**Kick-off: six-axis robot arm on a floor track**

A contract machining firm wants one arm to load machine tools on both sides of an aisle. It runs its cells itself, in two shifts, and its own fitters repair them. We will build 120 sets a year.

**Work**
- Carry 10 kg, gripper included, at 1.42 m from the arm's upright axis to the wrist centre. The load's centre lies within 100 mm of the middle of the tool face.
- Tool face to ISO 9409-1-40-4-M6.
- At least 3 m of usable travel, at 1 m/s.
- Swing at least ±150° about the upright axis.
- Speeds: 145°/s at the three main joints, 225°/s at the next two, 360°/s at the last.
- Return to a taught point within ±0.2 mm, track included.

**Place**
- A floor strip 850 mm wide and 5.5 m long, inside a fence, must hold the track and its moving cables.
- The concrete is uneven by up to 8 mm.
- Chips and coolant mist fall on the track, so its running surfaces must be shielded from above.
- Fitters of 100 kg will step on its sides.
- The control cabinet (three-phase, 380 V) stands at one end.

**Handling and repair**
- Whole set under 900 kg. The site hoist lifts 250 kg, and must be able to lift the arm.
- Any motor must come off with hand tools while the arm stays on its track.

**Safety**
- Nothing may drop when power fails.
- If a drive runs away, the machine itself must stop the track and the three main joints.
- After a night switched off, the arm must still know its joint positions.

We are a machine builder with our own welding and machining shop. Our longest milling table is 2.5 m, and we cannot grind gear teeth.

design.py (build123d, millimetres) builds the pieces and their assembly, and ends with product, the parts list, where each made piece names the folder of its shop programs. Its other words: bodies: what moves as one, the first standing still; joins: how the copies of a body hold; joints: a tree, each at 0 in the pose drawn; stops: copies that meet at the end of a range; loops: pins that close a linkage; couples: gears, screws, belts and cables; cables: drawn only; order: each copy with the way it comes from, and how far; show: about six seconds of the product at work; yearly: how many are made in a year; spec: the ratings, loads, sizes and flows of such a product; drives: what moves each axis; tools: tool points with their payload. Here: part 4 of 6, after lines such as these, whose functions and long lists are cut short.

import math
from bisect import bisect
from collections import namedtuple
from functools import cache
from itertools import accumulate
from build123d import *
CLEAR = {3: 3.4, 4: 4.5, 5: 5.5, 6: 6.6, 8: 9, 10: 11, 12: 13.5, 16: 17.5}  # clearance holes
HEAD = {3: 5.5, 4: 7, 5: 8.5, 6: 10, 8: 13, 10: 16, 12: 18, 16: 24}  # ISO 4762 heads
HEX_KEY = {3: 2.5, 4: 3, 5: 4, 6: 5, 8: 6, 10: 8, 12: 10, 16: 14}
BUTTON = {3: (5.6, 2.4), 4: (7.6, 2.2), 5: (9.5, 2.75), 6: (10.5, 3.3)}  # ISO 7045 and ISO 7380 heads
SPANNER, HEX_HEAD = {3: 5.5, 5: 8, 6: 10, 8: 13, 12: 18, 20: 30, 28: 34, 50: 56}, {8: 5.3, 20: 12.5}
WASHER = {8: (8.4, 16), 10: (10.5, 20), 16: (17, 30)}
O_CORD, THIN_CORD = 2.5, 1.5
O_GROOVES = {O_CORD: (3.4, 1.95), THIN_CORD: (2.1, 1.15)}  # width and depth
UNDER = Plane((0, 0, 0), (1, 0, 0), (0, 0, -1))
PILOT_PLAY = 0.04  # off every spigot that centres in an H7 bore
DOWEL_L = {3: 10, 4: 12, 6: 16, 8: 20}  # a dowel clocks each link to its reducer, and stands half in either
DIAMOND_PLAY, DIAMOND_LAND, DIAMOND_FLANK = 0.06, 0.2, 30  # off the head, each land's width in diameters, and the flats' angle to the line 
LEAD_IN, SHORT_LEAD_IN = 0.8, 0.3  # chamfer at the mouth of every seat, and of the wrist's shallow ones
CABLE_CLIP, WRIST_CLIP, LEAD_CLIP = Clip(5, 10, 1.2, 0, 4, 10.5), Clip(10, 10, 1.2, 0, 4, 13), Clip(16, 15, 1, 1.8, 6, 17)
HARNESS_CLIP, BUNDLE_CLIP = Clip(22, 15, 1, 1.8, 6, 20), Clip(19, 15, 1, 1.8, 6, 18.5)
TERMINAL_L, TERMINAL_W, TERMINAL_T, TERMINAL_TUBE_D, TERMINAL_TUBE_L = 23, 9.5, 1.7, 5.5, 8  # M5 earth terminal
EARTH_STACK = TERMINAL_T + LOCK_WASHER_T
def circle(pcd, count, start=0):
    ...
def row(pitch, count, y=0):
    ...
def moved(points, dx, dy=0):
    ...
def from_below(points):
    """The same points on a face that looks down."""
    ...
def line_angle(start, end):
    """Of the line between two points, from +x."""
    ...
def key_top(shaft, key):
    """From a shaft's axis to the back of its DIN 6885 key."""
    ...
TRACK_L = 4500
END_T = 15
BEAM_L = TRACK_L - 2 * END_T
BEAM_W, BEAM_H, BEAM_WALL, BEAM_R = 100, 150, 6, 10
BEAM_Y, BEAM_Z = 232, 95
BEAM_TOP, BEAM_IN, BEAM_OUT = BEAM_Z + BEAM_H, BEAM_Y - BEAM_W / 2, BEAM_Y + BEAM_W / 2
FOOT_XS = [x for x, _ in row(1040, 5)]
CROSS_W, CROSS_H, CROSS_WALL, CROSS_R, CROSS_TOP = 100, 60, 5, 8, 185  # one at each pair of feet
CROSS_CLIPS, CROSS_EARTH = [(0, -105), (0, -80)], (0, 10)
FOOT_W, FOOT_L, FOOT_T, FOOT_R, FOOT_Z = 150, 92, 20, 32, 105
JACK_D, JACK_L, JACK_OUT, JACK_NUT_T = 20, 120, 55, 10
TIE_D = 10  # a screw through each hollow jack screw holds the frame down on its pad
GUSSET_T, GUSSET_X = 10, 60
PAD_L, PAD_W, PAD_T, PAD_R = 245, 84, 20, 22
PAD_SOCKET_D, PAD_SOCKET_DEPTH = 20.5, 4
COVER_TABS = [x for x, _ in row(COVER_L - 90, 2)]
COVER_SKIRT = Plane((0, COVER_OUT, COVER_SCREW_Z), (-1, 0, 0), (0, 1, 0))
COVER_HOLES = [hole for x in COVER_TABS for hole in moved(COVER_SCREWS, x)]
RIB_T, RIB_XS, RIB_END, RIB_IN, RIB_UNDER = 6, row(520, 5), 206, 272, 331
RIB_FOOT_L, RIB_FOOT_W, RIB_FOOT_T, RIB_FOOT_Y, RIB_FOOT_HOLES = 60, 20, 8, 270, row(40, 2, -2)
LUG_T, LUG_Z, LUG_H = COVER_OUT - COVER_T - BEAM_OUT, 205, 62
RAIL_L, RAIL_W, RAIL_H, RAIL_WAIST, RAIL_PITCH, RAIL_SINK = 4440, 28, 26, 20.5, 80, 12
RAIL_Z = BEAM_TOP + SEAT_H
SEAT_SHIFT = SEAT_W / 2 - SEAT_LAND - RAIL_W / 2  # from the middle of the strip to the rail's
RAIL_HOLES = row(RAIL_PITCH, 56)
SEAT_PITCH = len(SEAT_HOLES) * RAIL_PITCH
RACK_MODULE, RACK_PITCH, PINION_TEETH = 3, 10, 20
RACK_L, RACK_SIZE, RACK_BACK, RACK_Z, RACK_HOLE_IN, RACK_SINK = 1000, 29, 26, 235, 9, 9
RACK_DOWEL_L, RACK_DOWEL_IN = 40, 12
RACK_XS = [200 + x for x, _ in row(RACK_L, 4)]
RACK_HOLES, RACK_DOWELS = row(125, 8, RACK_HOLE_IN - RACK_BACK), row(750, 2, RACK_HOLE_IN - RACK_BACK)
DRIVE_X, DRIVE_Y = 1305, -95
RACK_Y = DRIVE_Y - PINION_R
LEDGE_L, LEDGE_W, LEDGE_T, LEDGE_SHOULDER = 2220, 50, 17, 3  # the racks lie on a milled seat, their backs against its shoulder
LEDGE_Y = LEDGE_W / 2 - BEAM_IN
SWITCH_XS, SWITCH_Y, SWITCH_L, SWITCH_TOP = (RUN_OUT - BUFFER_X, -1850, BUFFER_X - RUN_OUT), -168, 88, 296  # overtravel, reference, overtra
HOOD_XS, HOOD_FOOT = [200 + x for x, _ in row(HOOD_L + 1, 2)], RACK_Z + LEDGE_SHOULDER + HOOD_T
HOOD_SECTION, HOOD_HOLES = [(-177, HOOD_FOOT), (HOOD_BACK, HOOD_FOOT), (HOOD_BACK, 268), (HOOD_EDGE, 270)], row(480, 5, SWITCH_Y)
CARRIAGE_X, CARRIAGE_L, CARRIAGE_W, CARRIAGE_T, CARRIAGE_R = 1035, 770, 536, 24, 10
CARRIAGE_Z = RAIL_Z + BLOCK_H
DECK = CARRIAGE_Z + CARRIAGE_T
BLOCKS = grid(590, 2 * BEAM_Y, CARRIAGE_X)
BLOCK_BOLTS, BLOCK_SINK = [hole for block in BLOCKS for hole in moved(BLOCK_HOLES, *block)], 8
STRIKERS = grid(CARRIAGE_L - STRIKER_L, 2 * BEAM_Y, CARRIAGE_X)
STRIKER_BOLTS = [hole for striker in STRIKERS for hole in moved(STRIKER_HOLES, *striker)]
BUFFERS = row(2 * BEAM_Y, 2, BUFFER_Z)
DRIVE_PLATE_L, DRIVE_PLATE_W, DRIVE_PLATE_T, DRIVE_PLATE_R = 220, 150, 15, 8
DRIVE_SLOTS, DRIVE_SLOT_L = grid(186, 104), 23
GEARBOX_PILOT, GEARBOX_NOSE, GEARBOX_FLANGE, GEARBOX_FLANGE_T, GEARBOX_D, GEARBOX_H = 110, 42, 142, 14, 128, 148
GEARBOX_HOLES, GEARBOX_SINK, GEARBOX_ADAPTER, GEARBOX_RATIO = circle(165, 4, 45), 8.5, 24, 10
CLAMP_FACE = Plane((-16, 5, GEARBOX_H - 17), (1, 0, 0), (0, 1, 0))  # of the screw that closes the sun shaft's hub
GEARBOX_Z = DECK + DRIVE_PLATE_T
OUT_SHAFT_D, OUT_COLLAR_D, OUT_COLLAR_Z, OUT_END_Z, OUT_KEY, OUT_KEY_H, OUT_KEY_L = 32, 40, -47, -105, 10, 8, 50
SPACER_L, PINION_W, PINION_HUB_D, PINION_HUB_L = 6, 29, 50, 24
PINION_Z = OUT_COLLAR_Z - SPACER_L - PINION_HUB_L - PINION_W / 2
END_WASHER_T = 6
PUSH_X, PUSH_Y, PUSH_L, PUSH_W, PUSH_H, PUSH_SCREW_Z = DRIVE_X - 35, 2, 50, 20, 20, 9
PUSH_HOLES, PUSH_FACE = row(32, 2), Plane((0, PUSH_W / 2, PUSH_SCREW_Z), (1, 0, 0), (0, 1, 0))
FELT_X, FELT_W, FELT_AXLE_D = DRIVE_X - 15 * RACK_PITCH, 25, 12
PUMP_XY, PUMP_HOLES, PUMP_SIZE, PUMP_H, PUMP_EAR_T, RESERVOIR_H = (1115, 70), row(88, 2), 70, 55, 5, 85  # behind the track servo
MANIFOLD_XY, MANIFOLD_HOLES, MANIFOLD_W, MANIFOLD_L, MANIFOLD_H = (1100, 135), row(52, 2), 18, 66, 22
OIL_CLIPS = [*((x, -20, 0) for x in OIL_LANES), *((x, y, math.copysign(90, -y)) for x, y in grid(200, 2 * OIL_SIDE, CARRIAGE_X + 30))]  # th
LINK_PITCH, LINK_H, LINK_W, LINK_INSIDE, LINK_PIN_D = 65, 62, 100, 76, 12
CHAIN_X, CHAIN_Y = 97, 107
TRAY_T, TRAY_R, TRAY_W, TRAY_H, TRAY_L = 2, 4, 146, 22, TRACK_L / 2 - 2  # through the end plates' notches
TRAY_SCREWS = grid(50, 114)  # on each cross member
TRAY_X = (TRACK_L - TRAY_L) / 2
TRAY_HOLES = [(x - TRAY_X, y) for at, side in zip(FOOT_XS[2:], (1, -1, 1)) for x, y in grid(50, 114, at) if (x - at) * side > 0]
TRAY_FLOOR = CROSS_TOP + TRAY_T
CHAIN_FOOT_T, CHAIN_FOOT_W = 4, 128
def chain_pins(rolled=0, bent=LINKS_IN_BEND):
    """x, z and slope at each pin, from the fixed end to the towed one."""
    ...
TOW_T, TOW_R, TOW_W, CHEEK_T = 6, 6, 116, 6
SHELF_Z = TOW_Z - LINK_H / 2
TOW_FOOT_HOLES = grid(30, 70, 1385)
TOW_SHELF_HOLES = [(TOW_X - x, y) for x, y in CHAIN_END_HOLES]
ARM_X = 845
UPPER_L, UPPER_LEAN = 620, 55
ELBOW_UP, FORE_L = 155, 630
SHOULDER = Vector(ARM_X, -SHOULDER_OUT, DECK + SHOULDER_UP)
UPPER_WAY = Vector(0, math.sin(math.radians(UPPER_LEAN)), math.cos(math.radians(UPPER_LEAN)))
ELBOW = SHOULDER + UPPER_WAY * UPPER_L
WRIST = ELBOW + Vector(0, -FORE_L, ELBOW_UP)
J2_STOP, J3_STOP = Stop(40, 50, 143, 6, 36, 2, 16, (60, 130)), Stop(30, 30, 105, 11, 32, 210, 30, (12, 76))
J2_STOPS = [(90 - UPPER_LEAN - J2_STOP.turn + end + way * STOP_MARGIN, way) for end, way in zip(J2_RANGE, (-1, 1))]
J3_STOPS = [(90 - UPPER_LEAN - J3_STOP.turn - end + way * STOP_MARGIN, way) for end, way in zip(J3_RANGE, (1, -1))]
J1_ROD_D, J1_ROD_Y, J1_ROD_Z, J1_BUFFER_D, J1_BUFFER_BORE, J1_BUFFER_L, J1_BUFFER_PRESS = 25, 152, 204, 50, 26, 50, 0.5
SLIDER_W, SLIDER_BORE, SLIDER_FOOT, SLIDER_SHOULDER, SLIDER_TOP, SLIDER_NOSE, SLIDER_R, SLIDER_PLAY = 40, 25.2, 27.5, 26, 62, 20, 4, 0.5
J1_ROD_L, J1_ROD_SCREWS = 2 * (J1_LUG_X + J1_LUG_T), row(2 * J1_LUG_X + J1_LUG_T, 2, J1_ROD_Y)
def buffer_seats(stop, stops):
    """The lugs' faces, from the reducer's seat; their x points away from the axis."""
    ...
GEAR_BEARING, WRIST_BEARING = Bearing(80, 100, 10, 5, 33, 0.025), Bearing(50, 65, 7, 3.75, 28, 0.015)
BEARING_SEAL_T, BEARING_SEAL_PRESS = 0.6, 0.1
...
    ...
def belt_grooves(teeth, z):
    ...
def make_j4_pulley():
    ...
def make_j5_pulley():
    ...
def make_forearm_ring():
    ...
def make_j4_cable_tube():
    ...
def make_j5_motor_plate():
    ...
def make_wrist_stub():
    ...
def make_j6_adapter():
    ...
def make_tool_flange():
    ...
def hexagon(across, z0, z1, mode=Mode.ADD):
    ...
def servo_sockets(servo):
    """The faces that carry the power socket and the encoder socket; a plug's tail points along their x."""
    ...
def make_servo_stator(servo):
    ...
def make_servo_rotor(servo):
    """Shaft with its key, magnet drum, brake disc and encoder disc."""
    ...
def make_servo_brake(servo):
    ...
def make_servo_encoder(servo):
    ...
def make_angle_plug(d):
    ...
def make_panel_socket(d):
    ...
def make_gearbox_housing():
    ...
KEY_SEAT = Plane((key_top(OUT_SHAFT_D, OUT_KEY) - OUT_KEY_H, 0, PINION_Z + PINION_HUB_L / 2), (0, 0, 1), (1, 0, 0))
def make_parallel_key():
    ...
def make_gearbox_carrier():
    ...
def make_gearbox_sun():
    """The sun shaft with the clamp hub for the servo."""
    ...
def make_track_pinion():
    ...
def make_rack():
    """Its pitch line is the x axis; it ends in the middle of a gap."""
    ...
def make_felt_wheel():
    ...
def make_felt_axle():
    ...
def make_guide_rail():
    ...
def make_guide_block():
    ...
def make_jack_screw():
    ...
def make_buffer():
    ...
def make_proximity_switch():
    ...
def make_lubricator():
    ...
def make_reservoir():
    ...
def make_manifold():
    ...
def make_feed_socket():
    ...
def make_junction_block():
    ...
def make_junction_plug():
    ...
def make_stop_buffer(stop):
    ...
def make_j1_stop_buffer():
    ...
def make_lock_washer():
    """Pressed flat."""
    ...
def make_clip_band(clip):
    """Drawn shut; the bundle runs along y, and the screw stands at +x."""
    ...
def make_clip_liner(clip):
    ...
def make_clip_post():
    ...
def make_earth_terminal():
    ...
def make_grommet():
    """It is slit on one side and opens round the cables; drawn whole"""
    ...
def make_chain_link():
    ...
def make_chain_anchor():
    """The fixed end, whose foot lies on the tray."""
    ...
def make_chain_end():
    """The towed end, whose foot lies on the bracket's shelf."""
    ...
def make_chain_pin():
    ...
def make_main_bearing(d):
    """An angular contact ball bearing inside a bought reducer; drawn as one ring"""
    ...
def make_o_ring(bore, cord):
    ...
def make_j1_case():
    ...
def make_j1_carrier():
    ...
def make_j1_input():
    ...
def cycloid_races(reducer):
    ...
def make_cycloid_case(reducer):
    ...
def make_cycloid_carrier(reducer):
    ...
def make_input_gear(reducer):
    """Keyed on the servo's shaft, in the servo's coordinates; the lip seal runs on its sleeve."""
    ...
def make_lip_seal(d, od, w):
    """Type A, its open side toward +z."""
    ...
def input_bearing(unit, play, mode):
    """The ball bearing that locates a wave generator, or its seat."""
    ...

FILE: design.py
def make_wave_housing(unit):
    """Circular spline and the outer race of the crossed roller bearing."""
    nose, low, out, hub = (unit.nose - PILOT_PLAY) / 2, (unit.body - PILOT_PLAY) / 2, unit.out / 2 + 0.05, unit.hub / 2 + 0.05
    with BuildPart() as housing:
        revolve(half([(hub, unit.end), (low - 0.5, unit.end), (low, unit.end + 0.5), (low, unit.seat), (unit.flange / 2, unit.seat), (unit.flange / 2, unit.top), (nose, unit.top), (nose, -WAVE_PROUD - 0.5),
                      (nose - 0.5, -WAVE_PROUD), (out, -WAVE_PROUD), (out, -5), (out + 2, -7), (out, -9), (out, unit.seat - 0.1), (hub, unit.seat - 0.1)]), Axis.Z)
        if unit.hub_screw:
            input_bearing(unit, 0.05, Mode.SUBTRACT)
        if unit is J6_REDUCER:
            o_ring_groove(UNDER.offset(-unit.seat), J6_SEAT_O_RING, THIN_CORD)
        drill(level(unit.top), flange_bolts(unit), CLEAR[unit.screw], unit.top - unit.seat)
    return housing.part


def make_wave_output(unit):
    """Flexspline and the inner race."""
    r, bore = (unit.out - PILOT_PLAY) / 2, unit.shaft / 2 + 0.05
    with BuildPart() as output:
        revolve(half([(bore, unit.seat), (r, unit.seat), (r, -9), (r + 2, -7), (r, -5), (r, -SHORT_LEAD_IN), (r - SHORT_LEAD_IN, 0), (bore, 0)]), Axis.Z)
        drill(Plane.XY, out_bolts(unit), unit.out_screw, WAVE_THREAD)
        drill(Plane.XY, out_dowel(unit), unit.dowel, dowel_depth(unit.dowel))
        if unit is J6_REDUCER:
            o_ring_groove(Plane.XY, J6_OUT_O_RING, THIN_CORD)
    return output.part


def make_wave_generator(unit):
    r, hub, bore = unit.shaft / 2, (unit.hub - PILOT_PLAY) / 2, unit.bore / 2
    with BuildPart() as generator:
        revolve(half([(bore, unit.tail), (hub, unit.tail), (hub, unit.seat - 0.2), (r, unit.seat - 0.2), (r, -1), (bore, -1)]), Axis.Z)
        input_bearing(unit, 0, Mode.ADD)
        drill(UNDER.offset(-unit.tail), hub_bolts(unit), unit.hub_screw, 6)
    return generator.part


def make_j6_generator():
    """Keyed on the servo's shaft, in the servo's coordinates."""
    with BuildPart() as generator:
        revolve(ring(CLEAR[3], J6_REDUCER.hub - PILOT_PLAY, -J6_SERVO.out - J6_WEB, -J6_SERVO_BACK - J6_REDUCER.tail), Axis.Z)
        keyway(J6_SERVO.shaft, J6_SERVO.key, -J6_SERVO.out, 0)
    return generator.part


def make_motor_pulley(teeth):
    """Flanged, with z = 0 in the middle of the belt and its hub toward +z."""
    r, face = pulley_r(teeth), PULLEY_FACE / 2
    with BuildPart() as pulley:
        revolve(half([(0, -face - 1), (r + 2.5, -face - 1), (r + 2.5, -face), (r, -face), (r, face), (r + 2.5, face), (r + 2.5, face + 1), (MOTOR_HUB_D / 2, face + 1), (MOTOR_HUB_D / 2, MOTOR_HUB_END), (0, MOTOR_HUB_END)]), Axis.Z)
        extrude(belt_grooves(teeth, -face), PULLEY_FACE, mode=Mode.SUBTRACT)
        keyway(J4_SERVO.shaft, J4_SERVO.key, -face - 1, MOTOR_HUB_END)
        drill(MOTOR_SET_FACE, [(0, 0)], 4, MOTOR_HUB_D / 2)
    return pulley.part


def make_belt(teeth, motor_teeth, centres):
    """From the driven pulley at the origin along +x; its teeth are drawn on the free runs."""
    r0, r1 = pulley_r(teeth), pulley_r(motor_teeth)
    lean = math.asin((r0 - r1) / centres)

    def loop(grow):
        on = lambda x, r, side: (x + (r + grow) * math.sin(lean), side * (r + grow) * math.cos(lean))
        return Wire([Edge.make_three_point_arc(on(0, r0, 1), (-r0 - grow, 0), on(0, r0, -1)), Edge.make_line(on(0, r0, -1), on(centres, r1, -1)),
                     Edge.make_three_point_arc(on(centres, r1, -1), (centres + r1 + grow, 0), on(centres, r1, 1)), Edge.make_line(on(centres, r1, 1), on(0, r0, 1))])

    runs = range(4 * BELT_PITCH, int(centres) - 3 * BELT_PITCH, BELT_PITCH)
    with BuildPart() as belt:
        with BuildSketch():
            add(Face(loop(BELT_LAND + BELT_BACK), [loop(0)]))
            with Locations(*[(r0 * math.sin(lean) + s * math.cos(lean), side * ((r0 - 0.5) * math.cos(lean) - s * math.sin(lean))) for s in runs for side in (1, -1)]):
                Circle(GROOVE_D / 2 - 0.1)
        extrude(amount=BELT_W / 2, both=True)
    return belt.part


def ball_gap(bearing):
    """The two rings' diameters next to the balls."""
    return [(bearing.d + bearing.od) / 2 + way * 0.6 * bearing.ball for way in (-1, 1)]


def make_bearing_ring(bearing, outer):
    d0, d1 = (ball_gap(bearing)[1], bearing.od) if outer else (bearing.d, ball_gap(bearing)[0])
    with BuildPart() as race:
        with BuildSketch(Plane.XZ) as section:
            with Locations(((d0 + d1) / 4, bearing.w / 2)):
                Rectangle((d1 - d0) / 2, bearing.w)
            chamfer(section.vertices(), 0.3)
            with Locations(((bearing.d + bearing.od) / 4, bearing.w / 2)):
                Circle(bearing.ball * 0.52, mode=Mode.SUBTRACT)
        revolve(axis=Axis.Z)
    return race.part


def make_bearing_balls(bearing):
    pcd = (bearing.d + bearing.od) / 2
    with BuildPart() as balls:
        revolve(ring(pcd - 1.3, pcd + 1.3, bearing.w / 2 - 0.7, (bearing.w + bearing.ball) / 2 + 0.3), Axis.Z)
        with Locations(*[(x, y, bearing.w / 2) for x, y in circle(pcd, bearing.balls)]):
            Sphere(bearing.ball / 2)
    return balls.part


def make_bearing_seal(bearing):
    inner, outer = ball_gap(bearing)
    with BuildPart() as seal:
        revolve(ring(inner - 2 * BEARING_SEAL_PRESS, outer + 2 * BEARING_SEAL_PRESS, 0.3, 0.3 + BEARING_SEAL_T), Axis.Z)
    return seal.part


@cache
def make_fastener(standard, d, length):
    """A screw bears on z = 0 with its shank toward -z; nuts, washers, pins and standoffs stand on z = 0."""
    r, tip = d / 2, min(0.5, d / 10)
    shank = [(0, -length), (r - tip, -length), (r, tip - length), (r, 0)]
    with BuildPart() as piece:
        if standard == "ISO4762":
            revolve(half([*shank, (HEAD[d] / 2, 0), (HEAD[d] / 2, d - tip), (HEAD[d] / 2 - tip, d), (0, d)]), Axis.Z)
            hexagon(HEX_KEY[d], 0.45 * d, d, Mode.SUBTRACT)
        elif standard in ("ISO7380", "ISO7045"):
            head, high = BUTTON[d]
            revolve(half([*shank, (head / 2, 0), (head / 2, 0.2 * high), (0.42 * head, 0.65 * high), (0.28 * head, high), (0, high)]), Axis.Z)
            hexagon(0.6 * d, 0.4 * high, high, Mode.SUBTRACT)
        elif standard == "ISO4017":
            revolve(half([*shank, (0, 0)]), Axis.Z)
            hexagon(SPANNER[d], 0, HEX_HEAD[d])
        elif standard in ("ISO4026", "DIN906"):
            revolve(half([*shank, (0, 0)]), Axis.Z)
            hexagon(r, -r * 0.8, 0, Mode.SUBTRACT)
        elif standard == "ISO2338":
            revolve(half([(0, 0), (r - tip, 0), (r, 2 * tip), (r, length - 2 * tip), (r - tip, length), (0, length)]), Axis.Z)
        elif standard == DIAMOND:  # the head is the upper half, with its lands toward +y and -y
            head, land = r - DIAMOND_PLAY / 2, DIAMOND_LAND * r
            across = math.sqrt(head ** 2 - land ** 2) + land / math.tan(math.radians(DIAMOND_FLANK))
            along = across * math.tan(math.radians(DIAMOND_FLANK))
            revolve(half([(0, 0), (r - tip, 0), (r, 2 * tip), (r, length / 2), (head, length / 2), (head, length - 2 * tip), (r - tip, length), (0, length)]), Axis.Z)
            with BuildSketch(level(length / 2)):
                Circle(d)
                Polygon((along, 0), (0, across), (-along, 0), (0, -across), align=None, mode=Mode.SUBTRACT)
            extrude(amount=length / 2, mode=Mode.SUBTRACT)
        elif standard == "ISO7089":
            revolve(ring(*WASHER[d], 0, length), Axis.Z)
        else:
            hexagon(SPANNER[d], 0, length)
            drill(level(length), [(0, 0)], d, length)
    return piece.part


# ================================================================ places
FLIP = Rot(180, 0, 0)
SIDES = [Rot(0, 0, 180), Location()]  # near, far


def on(frame, points, z=0, turn=Location()):
    return [frame * Pos(x, y, z) * turn for x, y in points]


def onto(frames, points, z=0, turn=Location()):
    return [place for frame in frames for place in on(frame, points, z, turn)]


def on_post(post, clip, turn=0):
    return post * Rot(0, 0, turn) * Pos(-clip.reach, 0, POST_H)


ORIGIN, MIDDLE = Location(), [(0, 0)]
BEAMS = onto(SIDES, [(0, BEAM_Y)], BEAM_Z + BEAM_H / 2)
CROSS_MEMBERS = [Pos(x, 0, CROSS_TOP - CROSS_H / 2) for x in FOOT_XS]
END_PLATES = [Plane.YZ.offset(x).location for x in (-TRACK_L / 2, BEAM_L / 2)]
SEATS = onto(SIDES, row(SEAT_PITCH, 2, BEAM_Y - SEAT_SHIFT), BEAM_TOP)
FEET = onto(SIDES, [(x, BEAM_OUT) for x in FOOT_XS], FOOT_Z)
GUSSETS = onto(FEET, moved(row(2 * GUSSET_X, 2), -GUSSET_T / 2), FOOT_T, Plane.YZ.location)
PADS = onto(FEET, [(0, JACK_OUT)], -FOOT_Z)
JACKS = onto(PADS, MIDDLE, PAD_T - PAD_SOCKET_DEPTH + JACK_L)
COVERS = onto(SIDES, row(BEAM_L / 2, 2))
LUGS = onto(COVERS, [(x, BEAM_OUT) for x in COVER_TABS], LUG_Z, Rot(90, 180, 0))
RIBS = onto(COVERS, moved(RIB_XS, -RIB_T / 2), 0, Plane.YZ.location)
RIB_FEET = onto(COVERS, moved(RIB_XS, 0, RIB_FOOT_Y), BEAM_TOP)
TRAYS = [Pos(0, CHAIN_Y, CROSS_TOP) * side * Pos(TRAY_X, 0, 0) for side in SIDES]
RAILS = [Pos(0, y, RAIL_Z) for y in (-BEAM_Y, BEAM_Y)]
RACKS = [Pos(x, RACK_Y, RACK_Z) for x in RACK_XS]
HOODS = [Pos(x, 0, 0) for x in HOOD_XS]
BUFFERS_AT = on(END_PLATES[0], BUFFERS, END_T) + on(END_PLATES[1], BUFFERS, 0, FLIP)
SWITCHES = [Pos(x, SWITCH_Y, SWITCH_TOP) for x in SWITCH_XS]
SWITCH_LANES = (1, 0, 0)  # which clips of the cross members hold each switch's cable
CABLE_CLIPS = [Pos(x, CROSS_CLIPS[lane][1] - CABLE_CLIP.reach, CROSS_TOP) * Rot(0, 0, 90) for at, lane in zip(SWITCH_XS, SWITCH_LANES) for x in FOOT_XS if at < x < 0 or 0 <= x < at]
FRAME_EARTH_AT = Pos(*CROSS_EARTH, CROSS_TOP) * Rot(0, 0, 180)
FEED_AT = Pos(-TRAY_SCREWS[0][0], CHAIN_Y, TRAY_FLOOR)
PINS = [Pos(x, CHAIN_Y, z) * Rot(0, -slope, 0) for x, z, slope in chain_pins()]
PIN_CAPS = [pin * Rot(90 * side, 0, 0) * Pos(0, 0, LINK_W / 2) for pin in PINS for side in (1, -1)]

DECK_AT = Pos(0, 0, DECK)
DRIVE_AT = Pos(DRIVE_X, DRIVE_Y, DECK)
GEARBOX_AT = Pos(DRIVE_X, DRIVE_Y, GEARBOX_Z)
IN_MESH = Rot(0, 0, 180 / PINION_TEETH)
TRACK_SERVO_AT = GEARBOX_AT * Pos(0, 0, GEARBOX_H) * Rot(0, 0, 90)
WASHER_AT = GEARBOX_AT * Pos(0, 0, PINION_Z - PINION_W / 2 - END_WASHER_T)
FELT_AT = Pos(FELT_X, DRIVE_Y, GEARBOX_Z + PINION_Z)
PUSH_AT = Pos(PUSH_X, PUSH_Y, DECK)

PUMP_AT, MANIFOLD_AT, TOW_AT = Pos(*PUMP_XY, DECK), Pos(*MANIFOLD_XY, DECK), Pos(0, CHAIN_Y, 0)
OIL_CLIPS_AT = [Pos(x, y, DECK) * Rot(0, 0, turn) for x, y, turn in OIL_CLIPS]

BASE_AT = Pos(ARM_X, 0, DECK)
PANEL_AT = BASE_AT * BASE_BACK.location
LID_AT = PANEL_AT * Pos(0, BOARD_Y, PANEL_T)
BOARD_AT = LID_AT * Pos(0, 0, -BOARD_STAND) * Rot(0, 180, 0)
PANEL_EARTH_AT = PANEL_AT * Pos(*PANEL_EARTH) * FLIP
BASE_POSTS, BASE_EARTHS_AT = (on(BASE_AT * BASE_BOSS_FACE.location, from_below(points)) for points in (BASE_CLIPS, BASE_EARTHS))
BASE_EARTHS_AT[1] *= Rot(0, 0, 180)
EARTHS = [FRAME_EARTH_AT, PANEL_EARTH_AT, *BASE_EARTHS_AT]
PANEL_FRONTS, PANEL_BACKS = on(PANEL_AT, PANEL_SOCKETS, PANEL_T), on(PANEL_AT, PANEL_SOCKETS, 0, FLIP)
PANEL_PLUGS = on(PANEL_AT, PANEL_SOCKETS, PANEL_T + PANEL_SOCKET_RIM, Rot(0, 0, 180))
PANEL_PLUGS[1] *= Rot(0, 0, -PLUG_SPLAY)
J1_AT = BASE_AT * BASE_TOP.location
GEAR_AT = J1_AT * Pos(0, 0, J1_GEAR_Z)
GEAR_BEARING_AT = GEAR_AT * Pos(0, 0, J1_GEAR_SHOULDER_Z)
TURRET_AT = J1_AT * Pos(0, 0, J1_CASE_H)
J1_SERVO_AT = TURRET_AT * TURRET_PAD.location * Rot(0, 0, 90)
J1_PINION_AT = TURRET_AT * Pos(0, J1_MOTOR_Y, J1_PINION_Z) * Rot(0, 0, 90 + 180 / J1_PINION_TEETH)
J2_AT, J2_SERVO_AT = TURRET_AT * J2_SEAT.location, TURRET_AT * J2_MOTOR_FACE.location
UPPER_AT = Plane(SHOULDER - (JOINT_SIDE + CYCLOID_OUT, 0, 0), UPPER_WAY, (-1, 0, 0)).location
J2_HUB_AT, J3_HUB_AT = on(UPPER_AT, [(0, 0), (UPPER_L, 0)], -CYCLOID_OUT)
HATCH_AT = UPPER_AT * UPPER_HATCH.location
TURRET_POSTS = on(TURRET_AT, TURRET_CLIPS, TURRET_SPOT_Z)
UPPER_UNDER = UPPER_AT * FLIP
ELBOW_AT = Pos(ELBOW)
J3_AT, J3_SERVO_AT = ELBOW_AT * J3_SEAT.location, ELBOW_AT * J3_MOTOR_FACE.location
POSTS = [*BASE_POSTS, *TURRET_POSTS, ELBOW_AT * ELBOW_POST.location]
ANGLE_AT = ELBOW_AT * ELBOW_ANGLE.location
HARNESS_CLIPS = [on_post(BASE_POSTS[0], HARNESS_CLIP, 180), on_post(TURRET_POSTS[0], HARNESS_CLIP, 90), *(UPPER_AT * Pos(clip) * Rot(0, 0, -90) for clip in UPPER_CLIPS),
                 *on(ANGLE_AT * ANGLE_LEG.location, moved([ANGLE_CLIP_HOLE], -HARNESS_CLIP.reach))]
BUNDLE_CLIPS = [on_post(BASE_POSTS[1], BUNDLE_CLIP), on_post(TURRET_POSTS[1], BUNDLE_CLIP, 90)]
LEAD_CLIPS = [on_post(POSTS[-1], LEAD_CLIP), *on(J3_SERVO_AT, moved([ELBOW_CLIP], 0, LEAD_CLIP.reach), 0, Rot(0, 0, -90))]
JUNCTION_AT = ELBOW_AT * ELBOW_FLAT.location * Pos(JUNCTION_Y, 0, 0)
JUNCTION_PLUGS = [JUNCTION_AT * socket.location for socket in JUNCTION_SOCKETS]
J4_AT = ELBOW_AT * J4_SEAT.offset(-J4_REDUCER.seat).location
J4_PULLEY_AT = J4_AT * Pos(0, 0, J4_REDUCER.tail + PULLEY_RECESS) * FLIP
J4_SERVO_AT = ELBOW_AT * Plane((J4_CENTRES, J4_MOTOR_Y, ELBOW_UP), (0, 0, 1), (0, 1, 0)).location
J4_MOTOR_PULLEY_AT = J4_SERVO_AT * Pos(0, 0, J4_BELT_Y - J4_MOTOR_Y)
BRACKET_FOOT_AT = J4_SERVO_AT * BRACKET_FOOT.location
BOX_AT = ELBOW_AT * Plane((BOX_X, BOX_Y, ELBOW_UP), (0, 1, 0), (-1, 0, 0)).location
FORE_AT = Plane(WRIST, (0, 1, 0), (0, 0, 1)).location
FORE_SIDES = [FORE_AT * side.location for side in (FORE_BELT_SIDE, FORE_CABLE_SIDE)]
J5_AT = FORE_SIDES[0] * Pos(0, 0, J5_OUT_Y - FORE_SIDE) * FLIP
J5_PULLEY_AT = J5_AT * Pos(0, 0, J5_REDUCER.tail + PULLEY_RECESS) * FLIP
J5_SERVO_AT = FORE_SIDES[0] * Pos(J5_CENTRES, 0, 0) * FLIP
J5_MOTOR_PULLEY_AT = J5_SERVO_AT * Pos(0, 0, FORE_SIDE - J5_BELT_Y)
WRIST_BEARING_AT = FORE_AT * WRIST_CABLE_SIDE.offset(-WRIST_BEARING.w).location
WRIST_CLIP_AT = FORE_SIDES[1] * Pos(FORE_CLIP_X, COIL_R, 0) * Rot(0, 0, -90)
ADAPTER_AT = FORE_AT * WRIST_FRONT.location
J6_AT = ADAPTER_AT * Pos(0, 0, ADAPTER_T - J6_REDUCER.seat)
J6_SERVO_AT = J6_AT * Pos(0, 0, -J6_SERVO_BACK) * FLIP
J6_PLUG_AT = J6_SERVO_AT * J6_SOCKET.location

SERVOS = {"Track": (TRACK_SERVO, TRACK_SERVO_AT), "J1": (MAIN_SERVO, J1_SERVO_AT), "J2": (J2_SERVO, J2_SERVO_AT), "J3": (J3_SERVO, J3_SERVO_AT)}
POWER_PLUGS, SIGNAL_PLUGS = ([at * servo_sockets(servo)[k].location for servo, at in SERVOS.values()] for k in (0, 1))
POWER_PLUGS[2] *= Rot(0, 0, -90)
SIGNAL_PLUGS[2] *= Rot(0, 0, -90)
SLIDER_AT = BASE_AT * Pos(0, J1_ROD_Y, J1_ROD_Z)
J1_BUFFERS = [SLIDER_AT * Rot(0, turn, 0) * Pos(0, 0, (SLIDER_W - J1_BUFFER_PRESS) / 2) for turn in (90, -90)]
J2_BUFFERS, J3_BUFFERS = ([at * lug.location for lug in buffer_seats(stop, stops)] for at, stop, stops in ((J2_AT, J2_STOP, J2_STOPS), (J3_AT, J3_STOP, J3_STOPS)))

O_RINGS = {"Base": (BASE_O_RING, J1_AT), "Cable tube": (TUBE_O_RING, BASE_AT * BASE_TUBE_SEAT.location), "J1": (J1_O_RING, TURRET_AT), "J1 servo": (SERVO_O_RING, J1_SERVO_AT),
           "Grease": (GREASE_O_RING, BASE_AT * BASE_GREASE.location), "J2": (J2_REDUCER.pilot + O_RING_OVER, J2_AT * FLIP), "J3": (J3_REDUCER.pilot + O_RING_OVER, J3_AT * FLIP)}
O_RINGS = {**{name: (*entry, O_CORD) for name, entry in O_RINGS.items()}, "J6 output": (J6_OUT_O_RING, J6_AT, THIN_CORD), "J6 housing": (J6_SEAT_O_RING, ADAPTER_AT * Pos(0, 0, ADAPTER_T) * FLIP, THIN_CORD)}

# Standard fasteners: standard, thread, length, the body that carries them, places.
# Socket cap screws are class 12.9. The earth screws have spring washers on bare metal; all others without a lock nut go in with medium thread locker.
Fasteners = namedtuple("Fasteners", "standard d length body places")
CAP, DOME, HEX, GRUB, DOWEL, DIAMOND = "ISO4762", "ISO7380", "ISO4017", "ISO4026", "ISO2338", "diamond locating pin"


def dowel(d, body, face, points):
    return DOWEL, d, DOWEL_L[d], body, on(face, points, -DOWEL_L[d] / 2)


def diamond_pin(d, body, face, points):
    """Its head stands out of a face whose origin lies on the pilot's axis."""
    return DIAMOND, d, DOWEL_L[d], body, [face * Pos(*at, -DOWEL_L[d] / 2) * Rot(0, 0, line_angle((0, 0), at)) for at in points]


def clip_screws(clip, length, body, places):
    return DOME, clip.screw, length, body, onto(places, [(clip.reach, 0)], 2 * clip.t)


FASTENERS = {name: Fasteners(*entry) for name, entry in {
    "Jack nut": ("ISO4035", JACK_D, JACK_NUT_T, "frame", onto(FEET, [(0, JACK_OUT)], 0, FLIP)),
    "Tie washer": ("ISO7089", TIE_D, 2, "frame", onto(JACKS, MIDDLE, HEX_HEAD[JACK_D])),
    "Tie screw": (CAP, TIE_D, 150, "frame", onto(JACKS, MIDDLE, HEX_HEAD[JACK_D] + 2)),
    "Rail screw": (CAP, 8, 25, "frame", onto(RAILS, RAIL_HOLES, RAIL_H - RAIL_SINK)),
    "Rack screw": (CAP, 8, 35, "frame", onto(RACKS, RACK_HOLES, RACK_SIZE - RACK_SINK)),
    "Rack dowel": (DOWEL, 8, RACK_DOWEL_L, "frame", onto(RACKS, RACK_DOWELS, -RACK_DOWEL_IN)),
    "Hood screw": (DOME, 5, 10, "frame", onto(HOODS, HOOD_HOLES, HOOD_FOOT)),
    "Switch nut": ("ISO4035", 12, 6, "frame", onto(SWITCHES, MIDDLE, RACK_Z + LEDGE_SHOULDER - SWITCH_TOP)),
    "Tray screw": (DOME, 5, 8, "frame", onto(TRAYS, TRAY_HOLES[2:], TRAY_T)),
    "Anchor screw": (CAP, 5, 12, "frame", onto(TRAYS, TRAY_HOLES[:2], TRAY_T + CHAIN_FOOT_T)),
    "Cable clip screw": clip_screws(CABLE_CLIP, 8, "frame", CABLE_CLIPS),
    "Frame earth screw": (DOME, 5, 10, "frame", on(FRAME_EARTH_AT, MIDDLE, EARTH_STACK)),
    "Cover screw": (DOME, 6, 10, "frame", onto([cover * COVER_SKIRT.location for cover in COVERS], COVER_HOLES)),
    "Rib screw": (CAP, 6, 16, "frame", onto(RIB_FEET, RIB_FOOT_HOLES, RIB_FOOT_T)),
    "Block screw": (CAP, 8, 25, "carriage", on(DECK_AT, BLOCK_BOLTS, -BLOCK_SINK)),
    "Striker screw": (CAP, 8, 30, "carriage", on(DECK_AT, STRIKER_BOLTS, -BLOCK_SINK)),
    "Oil clip screw": clip_screws(CABLE_CLIP, 10, "carriage", OIL_CLIPS_AT),
    "Gearbox screw": (CAP, 8, 20, "carriage", on(DRIVE_AT, GEARBOX_HOLES, GEARBOX_SINK, FLIP)),
    "Drive plate washer": ("ISO7089", 10, 2, "carriage", on(GEARBOX_AT, DRIVE_SLOTS)),
    "Drive plate screw": (CAP, 10, 35, "carriage", on(GEARBOX_AT, DRIVE_SLOTS, 2)),
    "Track servo screw": (CAP, 8, 25, "carriage", on(TRACK_SERVO_AT, servo_bolts(MAIN_SERVO), MAIN_SERVO.flange)),
    "Clamp screw": (CAP, 5, 16, "Track rotor", [GEARBOX_AT * Rot(0, 0, 90) * CLAMP_FACE.location]),
    "Pinion screw": (CAP, 10, 25, "pinion", [WASHER_AT * FLIP]),
    "Push block screw": (CAP, 6, 30, "carriage", on(PUSH_AT, PUSH_HOLES, PUSH_H)),
    "Push screw": (HEX, 8, 40, "carriage", on(PUSH_AT * PUSH_FACE.location, MIDDLE, 40 + DRIVE_Y + DRIVE_PLATE_W / 2 - PUSH_Y - PUSH_W / 2)),
    "Push screw nut": ("ISO4032", 8, 6.8, "carriage", [PUSH_AT * PUSH_FACE.location]),
    "Tow screw": (CAP, 8, 20, "carriage", on(TOW_AT, TOW_FOOT_HOLES, DECK + TOW_T)),
    "Chain end screw": (DOME, 6, 10, "carriage", on(TOW_AT, TOW_SHELF_HOLES, SHELF_Z + CHAIN_FOOT_T)),
    "Lubricator screw": (CAP, 6, 16, "carriage", on(PUMP_AT, PUMP_HOLES, PUMP_EAR_T)),
    "Manifold screw": (CAP, 5, 30, "carriage", on(MANIFOLD_AT, MANIFOLD_HOLES, MANIFOLD_H)),
    "Base dowel": (DOWEL, BASE_DOWEL_D, BASE_DOWEL_L, "carriage", on(BASE_AT, BASE_DOWELS, -BASE_DOWEL_IN)),
    "Base washer": ("ISO7089", 16, 3, "carriage", on(BASE_AT, BASE_BOLTS, BASE_BOLT_Z)),
    "Base bolt": (CAP, 16, 45, "carriage", on(BASE_AT, BASE_BOLTS, BASE_BOLT_Z + 3)),
    "Panel screw": (DOME, 5, 12, "carriage", on(PANEL_AT, PANEL_SCREWS, PANEL_T)),
    "Earth screw": (DOME, 5, 16, "carriage", on(PANEL_AT, [PANEL_EARTH], PANEL_T)),
    "Earth nut": ("ISO4032", 5, 4.7, "carriage", on(PANEL_EARTH_AT, MIDDLE, EARTH_STACK)),
    "Base earth screw": (DOME, 5, 12, "carriage", onto(BASE_EARTHS_AT, MIDDLE, EARTH_STACK)),
    "Base clip screw": (DOME, 6, 10, "carriage", onto(BASE_POSTS, MIDDLE, POST_H + 2 * HARNESS_CLIP.t)),
    "Lid screw": (DOME, 4, 8, "carriage", on(LID_AT, LID_SCREWS, LID_T)),
    "Standoff screw": ("ISO7045", 3, 6, "carriage", on(LID_AT, BOARD_HOLES, LID_T)),
    "Board screw": ("ISO7045", 3, 6, "carriage", on(BOARD_AT, BOARD_HOLES, BOARD_T)),
    "J1 carrier dowel": diamond_pin(J1_DOWEL, "carriage", J1_AT, J1_CARRIER_DOWEL),
    "J1 carrier screw": (CAP, 12, 45, "carriage", on(BASE_AT * BASE_SCREW_SEAT.location, J1_CARRIER_BOLTS)),
    "Rod screw": (GRUB, 8, 12, "carriage", on(BASE_AT, J1_ROD_SCREWS, J1_ROD_Z + J1_ROD_D / 2 + 12)),
    "Centre gear screw": (CAP, 5, 16, "centre gear", on(GEAR_AT, J1_GEAR_BOLTS, J1_GEAR_BOLT_Z)),
    "Turret dowel": diamond_pin(J1_DOWEL, "turret", TURRET_AT * FLIP, from_below(J1_CASE_DOWEL)),
    "Turret screw": (CAP, 8, 60, "turret", on(J1_AT, J1_CASE_BOLTS, J1_CASE_BOLT_Z, FLIP)),
    "J1 set screw": (GRUB, 6, 8, "J1 rotor", on(J1_PINION_AT * J1_SET_FACE.location, MIDDLE, 8 + key_top(MAIN_SERVO.shaft, MAIN_SERVO.key) - J1_PINION_HUB / 2)),
    "J1 servo screw": (CAP, 8, 25, "turret", on(J1_SERVO_AT, servo_bolts(MAIN_SERVO), MAIN_SERVO.flange)),
    "J2 case screw": (CAP, 8, 30, "turret", on(J2_AT, flange_bolts(J2_REDUCER), CYCLOID_BOLT_Z)),
    "J2 input screw": (CAP, 6, 20, "J2 rotor", on(J2_SERVO_AT, MIDDLE, -J2_SERVO.out - INPUT_WEB, FLIP)),
    "J2 servo screw": (CAP, 8, 25, "turret", on(J2_SERVO_AT, servo_bolts(J2_SERVO), J2_SERVO.flange)),
    "Turret clip screw": (DOME, 6, 10, "turret", onto(TURRET_POSTS, MIDDLE, POST_H + 2 * HARNESS_CLIP.t)),
    "J2 dowel": diamond_pin(J2_REDUCER.dowel, "upper arm", UPPER_UNDER, out_dowel(J2_REDUCER)),
    "J3 dowel": diamond_pin(J3_REDUCER.dowel, "upper arm", UPPER_UNDER * Pos(UPPER_L, 0), out_dowel(J3_REDUCER)),
    "Angle screw": (CAP, 6, 16, "elbow", on(ANGLE_AT, ANGLE_HOLES, ANGLE_T)),
    "Elbow clip screw": clip_screws(HARNESS_CLIP, 10, "elbow", HARNESS_CLIPS[-1:]),
    "Lead clip screw": clip_screws(LEAD_CLIP, 10, "elbow", LEAD_CLIPS),
    "J2 hub washer": ("ISO7089", 10, 2, "upper arm", on(J2_HUB_AT, out_bolts(J2_REDUCER), CYCLOID_OUT + UPPER_HUBS[0][3])),
    "J2 hub screw": (CAP, 10, 40, "upper arm", on(J2_HUB_AT, out_bolts(J2_REDUCER), CYCLOID_OUT + UPPER_HUBS[0][3] + 2)),
    "J3 hub washer": ("ISO7089", 8, 1.6, "upper arm", on(J3_HUB_AT, out_bolts(J3_REDUCER), CYCLOID_OUT + UPPER_HUBS[1][3])),
    "J3 hub screw": (CAP, 8, 35, "upper arm", on(J3_HUB_AT, out_bolts(J3_REDUCER), CYCLOID_OUT + UPPER_HUBS[1][3] + 1.6)),
    "Arm clip screw": clip_screws(HARNESS_CLIP, 12, "upper arm", HARNESS_CLIPS[2:-1]),
    "Hatch screw": (DOME, 5, 10, "upper arm", on(HATCH_AT, HATCH_SCREWS, HATCH_T)),
    "J3 case screw": (CAP, 6, 30, "elbow", on(J3_AT, flange_bolts(J3_REDUCER), CYCLOID_BOLT_Z)),
    "J3 input screw": (CAP, 6, 20, "J3 rotor", on(J3_SERVO_AT, MIDDLE, -J3_SERVO.out - INPUT_WEB, FLIP)),
    "J3 servo screw": (CAP, 8, 25, "elbow", on(J3_SERVO_AT, servo_bolts(J3_SERVO), J3_SERVO.flange)),
    "J4 case screw": (CAP, 5, 25, "elbow", on(J4_AT, flange_bolts(J4_REDUCER), J4_REDUCER.top)),
    "J4 pulley screw": (CAP, 4, 25, "J4 input", on(J4_PULLEY_AT, hub_bolts(J4_REDUCER), J4_PULLEY_HUB + PULLEY_FACE)),
    "J4 set screw": (GRUB, 4, 6, "J4 rotor", [J4_MOTOR_PULLEY_AT * MOTOR_SET_FACE.location]),
    "J4 servo screw": (CAP, 5, 25, "elbow", on(J4_SERVO_AT, servo_bolts(J4_SERVO), J4_SERVO.flange)),
    "Junction screw": (CAP, 4, 12, "elbow", on(JUNCTION_AT, JUNCTION_BOLTS, JUNCTION_EAR_T)),
    "Bracket screw": (CAP, 5, 30, "elbow", on(BRACKET_FOOT_AT, BRACKET_BOLTS, -BRACKET_FOOT_H, FLIP)),
    "Box screw": (DOME, 4, 10, "elbow", on(BOX_AT, BOX_HOLES, 0, FLIP)),
    "Ring screw": (CAP, 5, 14, "forearm", on(J4_AT, out_bolts(J4_REDUCER), RING_BOLT_Z)),
    "J4 dowel": diamond_pin(J4_REDUCER.dowel, "forearm", J4_AT * FLIP, out_dowel(J4_REDUCER)),
    "Forearm dowel": diamond_pin(FORE_DOWEL_D, "forearm", J4_AT * Pos(0, 0, RING_T), FORE_DOWEL),
    "Wrist clip screw": clip_screws(WRIST_CLIP, 10, "forearm", [WRIST_CLIP_AT]),
    "Forearm screw": (CAP, 6, 20, "forearm", on(J4_AT, FORE_BOLTS, RING_T + FORE_FLANGE_T)),
    "J5 case screw": (CAP, 3, 14, "forearm", on(J5_AT, flange_bolts(J5_REDUCER), J5_REDUCER.seat, FLIP)),
    "J5 pulley screw": (CAP, 3, 14, "J5 input", on(J5_PULLEY_AT, hub_bolts(J5_REDUCER), J5_PULLEY_HUB + PULLEY_FACE - J5_PULLEY_SINK)),
    "J5 set screw": (GRUB, 4, 6, "J5 rotor", [J5_MOTOR_PULLEY_AT * MOTOR_SET_FACE.location]),
    "J5 servo screw": (CAP, 5, 12, "forearm", on(J5_SERVO_AT, servo_bolts(J5_SERVO), J5_SERVO.flange)),
    "J5 plate screw": (CAP, 4, 14, "forearm", on(J5_SERVO_AT, J5_PLATE_SCREWS, -J5_PLATE_T, FLIP)),
    "Stub screw": (CAP, 4, 14, "forearm", on(FORE_SIDES[1], STUB_BOLTS, STUB_T)),
    "Side cover screw": (CAP, 4, 20, "forearm", onto(FORE_SIDES, SIDE_COVER_SCREWS, SIDE_COVER_SCREW_Z)),
    "Wrist screw": (CAP, 4, 10, "wrist", on(J5_AT, out_bolts(J5_REDUCER), J5_OUT_Y - WRIST_BOLT_Y)),
    "J5 dowel": diamond_pin(J5_REDUCER.dowel, "wrist", J5_AT * FLIP, out_dowel(J5_REDUCER)),
    "J6 servo screw": (CAP, 4, 12, "wrist", on(J6_SERVO_AT, servo_bolts(J6_SERVO), J6_SERVO.flange)),
    "J6 input screw": (CAP, 3, 8, "J6 rotor", on(J6_SERVO_AT, MIDDLE, -J6_SERVO.out - J6_WEB, FLIP)),
    "J6 case screw": (CAP, 3, 25, "wrist", on(J6_AT, flange_bolts(J6_REDUCER), J6_REDUCER.top)),
    "Flange screw": (CAP, 3, 12, "flange", on(J6_AT, out_bolts(J6_REDUCER), TOOL_T - TOOL_SINK)),
    "J6 dowel": dowel(J6_REDUCER.dowel, "flange", J6_AT * FLIP, out_dowel(J6_REDUCER)),
}.items()}

SCREW_PLUGS = [BASE_AT * BASE_PORT.location, *(TURRET_AT * port.location for port, _ in TURRET_PORTS), *(ELBOW_AT * port.location for port, _ in ELBOW_PORTS), ELBOW_AT * ELBOW_SPARE.location]


def fitted(name):
    standard, d, length, _, places = FASTENERS[name]
    return [place * make_fastener(standard, d, length) for place in places]


def seated(name):
    bore, face, cord = O_RINGS[name]
    return face * Pos(0, 0, cord / 2 - O_GROOVES[cord][1]) * make_o_ring(bore, cord)


def each(places, piece):
    return [place * piece for place in places]


if __name__ == "__main__":
    servo_parts = {servo: [make(servo) for make in (make_servo_stator, make_servo_rotor, make_servo_brake, make_servo_encoder)] for servo in (MAIN_SERVO, J2_SERVO, J3_SERVO, J4_SERVO, J5_SERVO, J6_SERVO)}
    assembly = Compound(children=[
        *each(BEAMS, make_beam()),  # Beam
        *each(CROSS_MEMBERS, make_cross_member()),  # Cross member
        *each(END_PLATES, make_end_plate()),  # End plate
        *each(SEATS, make_rail_seat()),  # Rail seat
        Pos(LEDGE_L / 2, LEDGE_Y, RACK_Z) * make_rack_ledge(),  # Rack ledge-1
        Pos(-LEDGE_L / 2, LEDGE_Y, RACK_Z) * make_left_rack_ledge(),  # Left rack ledge-1
        *each(FEET, make_foot_plate()),  # Foot plate
        *each(GUSSETS, make_gusset()),  # Gusset
        *each(PADS, make_floor_pad()),  # Floor pad
        *each(JACKS, make_jack_screw()),  # Jack screw
        *each(LUGS, make_cover_lug()),  # Cover lug
        *each(COVERS, make_rail_cover()),  # Rail cover
        *each(RIBS, make_cover_rib()),  # Cover rib
        *each(RIB_FEET, make_rib_foot()),  # Rib foot
        *each(TRAYS, make_chain_tray()),  # Chain tray
        *each(RAILS, make_guide_rail()),  # Guide rail
        *each(RACKS, make_rack()),  # Rack
        *each(HOODS, make_rack_hood()),  # Rack hood
        *each(BUFFERS_AT, make_buffer()),  # Buffer
        *each(SWITCHES, make_proximity_switch()),  # Proximity switch
        *each(CABLE_CLIPS, make_clip_band(CABLE_CLIP)),  # Cable clip
        *each(EARTHS, make_earth_terminal()),  # Earth terminal
        *each(onto(EARTHS, MIDDLE, TERMINAL_T), make_lock_washer()),  # Earth washer
        FEED_AT * make_feed_socket(),  # Feed socket-1
        PINS[0] * Pos(-LINK_PITCH, 0, 0) * make_chain_anchor(),  # Chain anchor-1
        *each(PINS[:-1], make_chain_link()),  # Chain link
        *each(PIN_CAPS, make_chain_pin()),  # Chain pin
        PINS[-1] * make_chain_end(),  # Chain end-1
        *each(on(ORIGIN, BLOCKS, RAIL_Z), make_guide_block()),  # Guide block
        Pos(CARRIAGE_X, 0, CARRIAGE_Z) * make_carriage_plate(),  # Carriage plate-1
        *each(on(ORIGIN, STRIKERS, CARRIAGE_Z), make_striker()),  # Striker
        DRIVE_AT * make_drive_plate(),  # Drive plate-1
        PUSH_AT * make_push_block(),  # Push block-1
        GEARBOX_AT * make_gearbox_housing(),  # Gearbox housing-1
        GEARBOX_AT * IN_MESH * make_gearbox_carrier(),  # Gearbox planet carrier-1
        GEARBOX_AT * Rot(0, 0, 90) * make_gearbox_sun(),  # Gearbox sun shaft-1
        GEARBOX_AT * Pos(0, 0, OUT_COLLAR_Z - SPACER_L) * make_pinion_spacer(),  # Pinion spacer-1
        GEARBOX_AT * Pos(0, 0, PINION_Z) * IN_MESH * make_track_pinion(),  # Track pinion-1
        GEARBOX_AT * IN_MESH * KEY_SEAT.location * make_parallel_key(),  # Pinion key-1
        WASHER_AT * make_end_washer(),  # End washer-1
        TRACK_SERVO_AT * servo_parts[MAIN_SERVO][0],  # Track stator-1
        TRACK_SERVO_AT * servo_parts[MAIN_SERVO][1],  # Track rotor-1
        TRACK_SERVO_AT * make_servo_brake(TRACK_SERVO),  # Track brake-1
        *each(on(TRACK_SERVO_AT, TIE_SCREWS, TRACK_SERVO.stator + TRACK_SERVO.brake), make_fastener(CAP, 5, TIE_SCREW_L)),  # Track tie screw
        TRACK_SERVO_AT * make_servo_encoder(TRACK_SERVO),  # Track encoder-1
        FELT_AT * make_felt_axle(),  # Felt pinion axle-1
        FELT_AT * IN_MESH * make_felt_wheel(),  # Felt pinion-1
        PUMP_AT * make_lubricator(),  # Lubricator-1
        PUMP_AT * Pos(0, 0, PUMP_H) * make_reservoir(),  # Oil reservoir-1
        MANIFOLD_AT * make_manifold(),  # Manifold-1
        *each(OIL_CLIPS_AT, make_clip_band(CABLE_CLIP)),  # Oil clip
        TOW_AT * make_tow_web(),  # Tow web-1
        TOW_AT * Plane.XZ.offset(TOW_W / 2).location * make_tow_cheek(),  # Tow cheek-1
        BASE_AT * make_base(),  # Base-1
        PANEL_AT * make_connector_panel(),  # Connector panel-1
        PANEL_FRONTS[0] * make_panel_socket(PANEL_SOCKET_DS[0]),  # Arm power socket-1
        PANEL_BACKS[0] * make_fastener("nut", PANEL_SOCKET_DS[0], PANEL_NUT_T),  # Arm power socket nut-1
        PANEL_PLUGS[0] * make_angle_plug(PANEL_SOCKET_DS[0]),  # Arm power plug-1
        PANEL_FRONTS[1] * make_panel_socket(PANEL_SOCKET_DS[1]),  # Arm feedback socket-1
        PANEL_BACKS[1] * make_fastener("nut", PANEL_SOCKET_DS[1], PANEL_NUT_T),  # Arm feedback socket nut-1
        PANEL_PLUGS[1] * make_angle_plug(PANEL_SOCKET_DS[1]),  # Arm feedback plug-1
        LID_AT * make_battery_lid(),  # Battery lid-1
        *each(on(LID_AT, BOARD_HOLES, -BOARD_STAND), make_fastener("standoff", 3, BOARD_STAND)),  # Standoff
        BOARD_AT * make_battery_board(),  # Battery board-1
        seated("Base"),  # Base O-ring-1
        seated("Cable tube"),  # Cable tube O-ring-1
        BASE_AT * BASE_TUBE_SEAT.location * make_j1_cable_tube(),  # J1 cable tube-1
        BASE_AT * BASE_TUBE_SEAT.offset(J1_TUBE_L).location * make_j1_tube_liner(),  # J1 tube liner-1
        seated("Grease"),  # Grease O-ring-1
        J1_AT * make_j1_carrier(),  # J1 carrier-1
        J1_AT * make_j1_case(),  # J1 case-1
        J1_AT * make_j1_input(),  # J1 input shaft-1
        *each([J1_AT * Pos(0, 0, z) for z in J1_RACES], make_main_bearing(J1_CARRIER_D)),  # J1 main bearing
        seated("J1"),  # J1 O-ring-1
        GEAR_AT * make_centre_gear(),  # Centre gear-1
        GEAR_BEARING_AT * make_bearing_ring(GEAR_BEARING, False),  # Gear bearing inner ring-1
        GEAR_BEARING_AT * make_bearing_ring(GEAR_BEARING, True),  # Gear bearing outer ring-1
        GEAR_BEARING_AT * make_bearing_balls(GEAR_BEARING),  # Gear bearing balls-1
        TURRET_AT * make_turret(),  # Turret-1
        TURRET_AT * TURRET_SEAL_FACE.offset(-TURRET_SEAL[0][1]).location * make_lip_seal(J1_TUBE_D, *TURRET_SEAL[0]),  # J1 seal-1
        seated("J1 servo"),  # J1 servo O-ring-1
        J1_PINION_AT * make_j1_pinion(),  # J1 pinion-1
        J1_SERVO_AT * servo_parts[MAIN_SERVO][0],  # J1 stator-1
        J1_SERVO_AT * Rot(0, 0, 180 / J1_PINION_TEETH) * servo_parts[MAIN_SERVO][1],  # J1 rotor-1
        J1_SERVO_AT * servo_parts[MAIN_SERVO][2],  # J1 brake-1
        J1_SERVO_AT * servo_parts[MAIN_SERVO][3],  # J1 encoder-1
        J2_AT * make_cycloid_case(J2_REDUCER),  # J2 case-1
        J2_HUB_AT * make_cycloid_carrier(J2_REDUCER),  # J2 carrier-1
        *each([J2_AT * Pos(0, 0, z) for z in cycloid_races(J2_REDUCER)], make_main_bearing(J2_REDUCER.carrier)),  # J2 main bearing
        seated("J2"),  # J2 O-ring-1
        J2_SERVO_AT * make_input_gear(J2_REDUCER),  # J2 input gear-1
        J2_SERVO_AT * Pos(0, 0, -SEAL_IN) * FLIP * make_lip_seal(J2_REDUCER.sleeve, J2_REDUCER.seal, SEAL_W),  # J2 seal-1
        J2_SERVO_AT * servo_parts[J2_SERVO][0],  # J2 stator-1
        J2_SERVO_AT * servo_parts[J2_SERVO][1],  # J2 rotor-1
        J2_SERVO_AT * servo_parts[J2_SERVO][2],  # J2 brake-1
        J2_SERVO_AT * servo_parts[J2_SERVO][3],  # J2 encoder-1
        UPPER_AT * make_upper_arm(),  # Upper arm-1
        HATCH_AT * make_hatch_cover(),  # Hatch cover-1
        SLIDER_AT * make_j1_stop_slider(),  # J1 stop slider-1
        SLIDER_AT * Rot(0, 90, 0) * make_j1_stop_rod(),  # J1 stop rod-1
        *each(J1_BUFFERS, make_j1_stop_buffer()),  # J1 stop buffer
        *each(J2_BUFFERS, make_stop_buffer(J2_STOP)),  # J2 stop buffer
        *each(J3_BUFFERS, make_stop_buffer(J3_STOP)),  # J3 stop buffer
        *each(POSTS, make_clip_post()),  # Clip post
        *each(HARNESS_CLIPS, make_clip_band(HARNESS_CLIP)),  # Harness clip
        *each(HARNESS_CLIPS, make_clip_liner(HARNESS_CLIP)),  # Harness clip liner
        *each(BUNDLE_CLIPS, make_clip_band(BUNDLE_CLIP)),  # Bundle clip
        *each(BUNDLE_CLIPS, make_clip_liner(BUNDLE_CLIP)),  # Bundle clip liner
        *each(LEAD_CLIPS, make_clip_band(LEAD_CLIP)),  # Lead clip
        *each(LEAD_CLIPS, make_clip_liner(LEAD_CLIP)),  # Lead clip liner
        WRIST_CLIP_AT * make_clip_band(WRIST_CLIP),  # Wrist clip-1
        ELBOW_AT * make_elbow(),  # Elbow-1
        ELBOW_AT * ELBOW_ENTRY.location * make_grommet(),  # Harness grommet-1
        ANGLE_AT * make_harness_angle(),  # Harness angle-1
        J3_AT * make_cycloid_case(J3_REDUCER),  # J3 case-1
        J3_HUB_AT * make_cycloid_carrier(J3_REDUCER),  # J3 carrier-1
        *each([J3_AT * Pos(0, 0, z) for z in cycloid_races(J3_REDUCER)], make_main_bearing(J3_REDUCER.carrier)),  # J3 main bearing
        seated("J3"),  # J3 O-ring-1
        J3_SERVO_AT * make_input_gear(J3_REDUCER),  # J3 input gear-1
        J3_SERVO_AT * Pos(0, 0, -SEAL_IN) * FLIP * make_lip_seal(J3_REDUCER.sleeve, J3_REDUCER.seal, SEAL_W),  # J3 seal-1
        J3_SERVO_AT * servo_parts[J3_SERVO][0],  # J3 stator-1
        J3_SERVO_AT * servo_parts[J3_SERVO][1],  # J3 rotor-1
        J3_SERVO_AT * servo_parts[J3_SERVO][2],  # J3 brake-1
        J3_SERVO_AT * servo_parts[J3_SERVO][3],  # J3 encoder-1
        *each(POWER_PLUGS, make_angle_plug(POWER_D)),  # Power plug
        *each(SIGNAL_PLUGS, make_angle_plug(SIGNAL_D)),  # Encoder plug
        *each(SCREW_PLUGS, make_fastener("DIN906", 10, 8)),  # Screw plug
        J4_AT * make_wave_housing(J4_REDUCER),  # J4 housing-1
        J4_AT * make_wave_output(J4_REDUCER),  # J4 output-1
        J4_AT * make_wave_generator(J4_REDUCER),  # J4 wave generator-1
        J4_PULLEY_AT * make_j4_pulley(),  # J4 pulley-1
        J4_AT * Pos(0, 0, J4_AT.position.Y - ELBOW.Y - J4_BELT_Y) * make_belt(J4_TEETH, J4_MOTOR_TEETH, J4_CENTRES),  # J4 belt-1
        J4_MOTOR_PULLEY_AT * make_motor_pulley(J4_MOTOR_TEETH),  # J4 motor pulley-1
        J4_SERVO_AT * servo_parts[J4_SERVO][0],  # J4 stator-1
        J4_SERVO_AT * servo_parts[J4_SERVO][1],  # J4 rotor-1
        J4_SERVO_AT * servo_parts[J4_SERVO][2],  # J4 brake-1
        J4_SERVO_AT * servo_parts[J4_SERVO][3],  # J4 encoder-1
        J4_SERVO_AT * make_motor_bracket(),  # Motor bracket-1
        J4_SERVO_AT * Pos(0, 0, -BRACKET_T - NUT_PLATE_T) * make_j4_nut_plate(),  # J4 nut plate-1
        JUNCTION_AT * make_junction_block(),  # Junction block-1
        *each(JUNCTION_PLUGS, make_junction_plug()),  # Junction plug
        BOX_AT * make_motor_box(),  # Motor box-1
        J4_AT * make_forearm_ring(),  # Forearm ring-1
        J4_AT * Pos(0, 0, RING_T - 3) * make_j4_cable_tube(),  # J4 cable tube-1
        FORE_AT * make_forearm(),  # Forearm-1
        *each(FORE_SIDES, make_side_cover()),  # Side cover
        J5_AT * make_wave_housing(J5_REDUCER),  # J5 housing-1
        J5_AT * make_wave_output(J5_REDUCER),  # J5 output-1
        J5_AT * make_wave_generator(J5_REDUCER),  # J5 wave generator-1
        J5_PULLEY_AT * make_j5_pulley(),  # J5 pulley-1
        J5_AT * Pos(0, 0, J5_OUT_Y - J5_BELT_Y) * make_belt(J5_TEETH, J5_TEETH, J5_CENTRES),  # J5 belt-1
        J5_MOTOR_PULLEY_AT * make_motor_pulley(J5_TEETH),  # J5 motor pulley-1
        J5_SERVO_AT * servo_parts[J5_SERVO][0],  # J5 stator-1
        J5_SERVO_AT * servo_parts[J5_SERVO][1],  # J5 rotor-1
        J5_SERVO_AT * servo_parts[J5_SERVO][2],  # J5 brake-1
        J5_SERVO_AT * servo_parts[J5_SERVO][3],  # J5 encoder-1
        J5_SERVO_AT * make_j5_motor_plate(),  # J5 motor plate-1
        FORE_SIDES[1] * make_wrist_stub(),  # Wrist stub-1
        WRIST_BEARING_AT * make_bearing_ring(WRIST_BEARING, False),  # Wrist bearing inner ring-1
        WRIST_BEARING_AT * make_bearing_ring(WRIST_BEARING, True),  # Wrist bearing outer ring-1
        WRIST_BEARING_AT * make_bearing_balls(WRIST_BEARING),  # Wrist bearing balls-1
        *each([WRIST_BEARING_AT, *on(WRIST_BEARING_AT, MIDDLE, WRIST_BEARING.w, FLIP)], make_bearing_seal(WRIST_BEARING)),  # Wrist bearing seal
        FORE_AT * make_wrist_body(),  # Wrist body-1
        ADAPTER_AT * make_j6_adapter(),  # J6 adapter-1
        J6_SERVO_AT * servo_parts[J6_SERVO][0],  # J6 stator-1
        J6_SERVO_AT * servo_parts[J6_SERVO][1],  # J6 rotor-1
        J6_SERVO_AT * servo_parts[J6_SERVO][2],  # J6 brake-1
        J6_SERVO_AT * servo_parts[J6_SERVO][3],  # J6 encoder-1
        J6_PLUG_AT * make_junction_plug(),  # J6 plug-1
        J6_SERVO_AT * make_j6_generator(),  # J6 wave generator-1
        J6_AT * make_wave_housing(J6_REDUCER),  # J6 housing-1
        J6_AT * make_wave_output(J6_REDUCER),  # J6 output-1
        seated("J6 housing"),  # J6 housing O-ring-1
        seated("J6 output"),  # J6 output O-ring-1
        J6_AT * make_tool_flange(),  # Tool flange-1
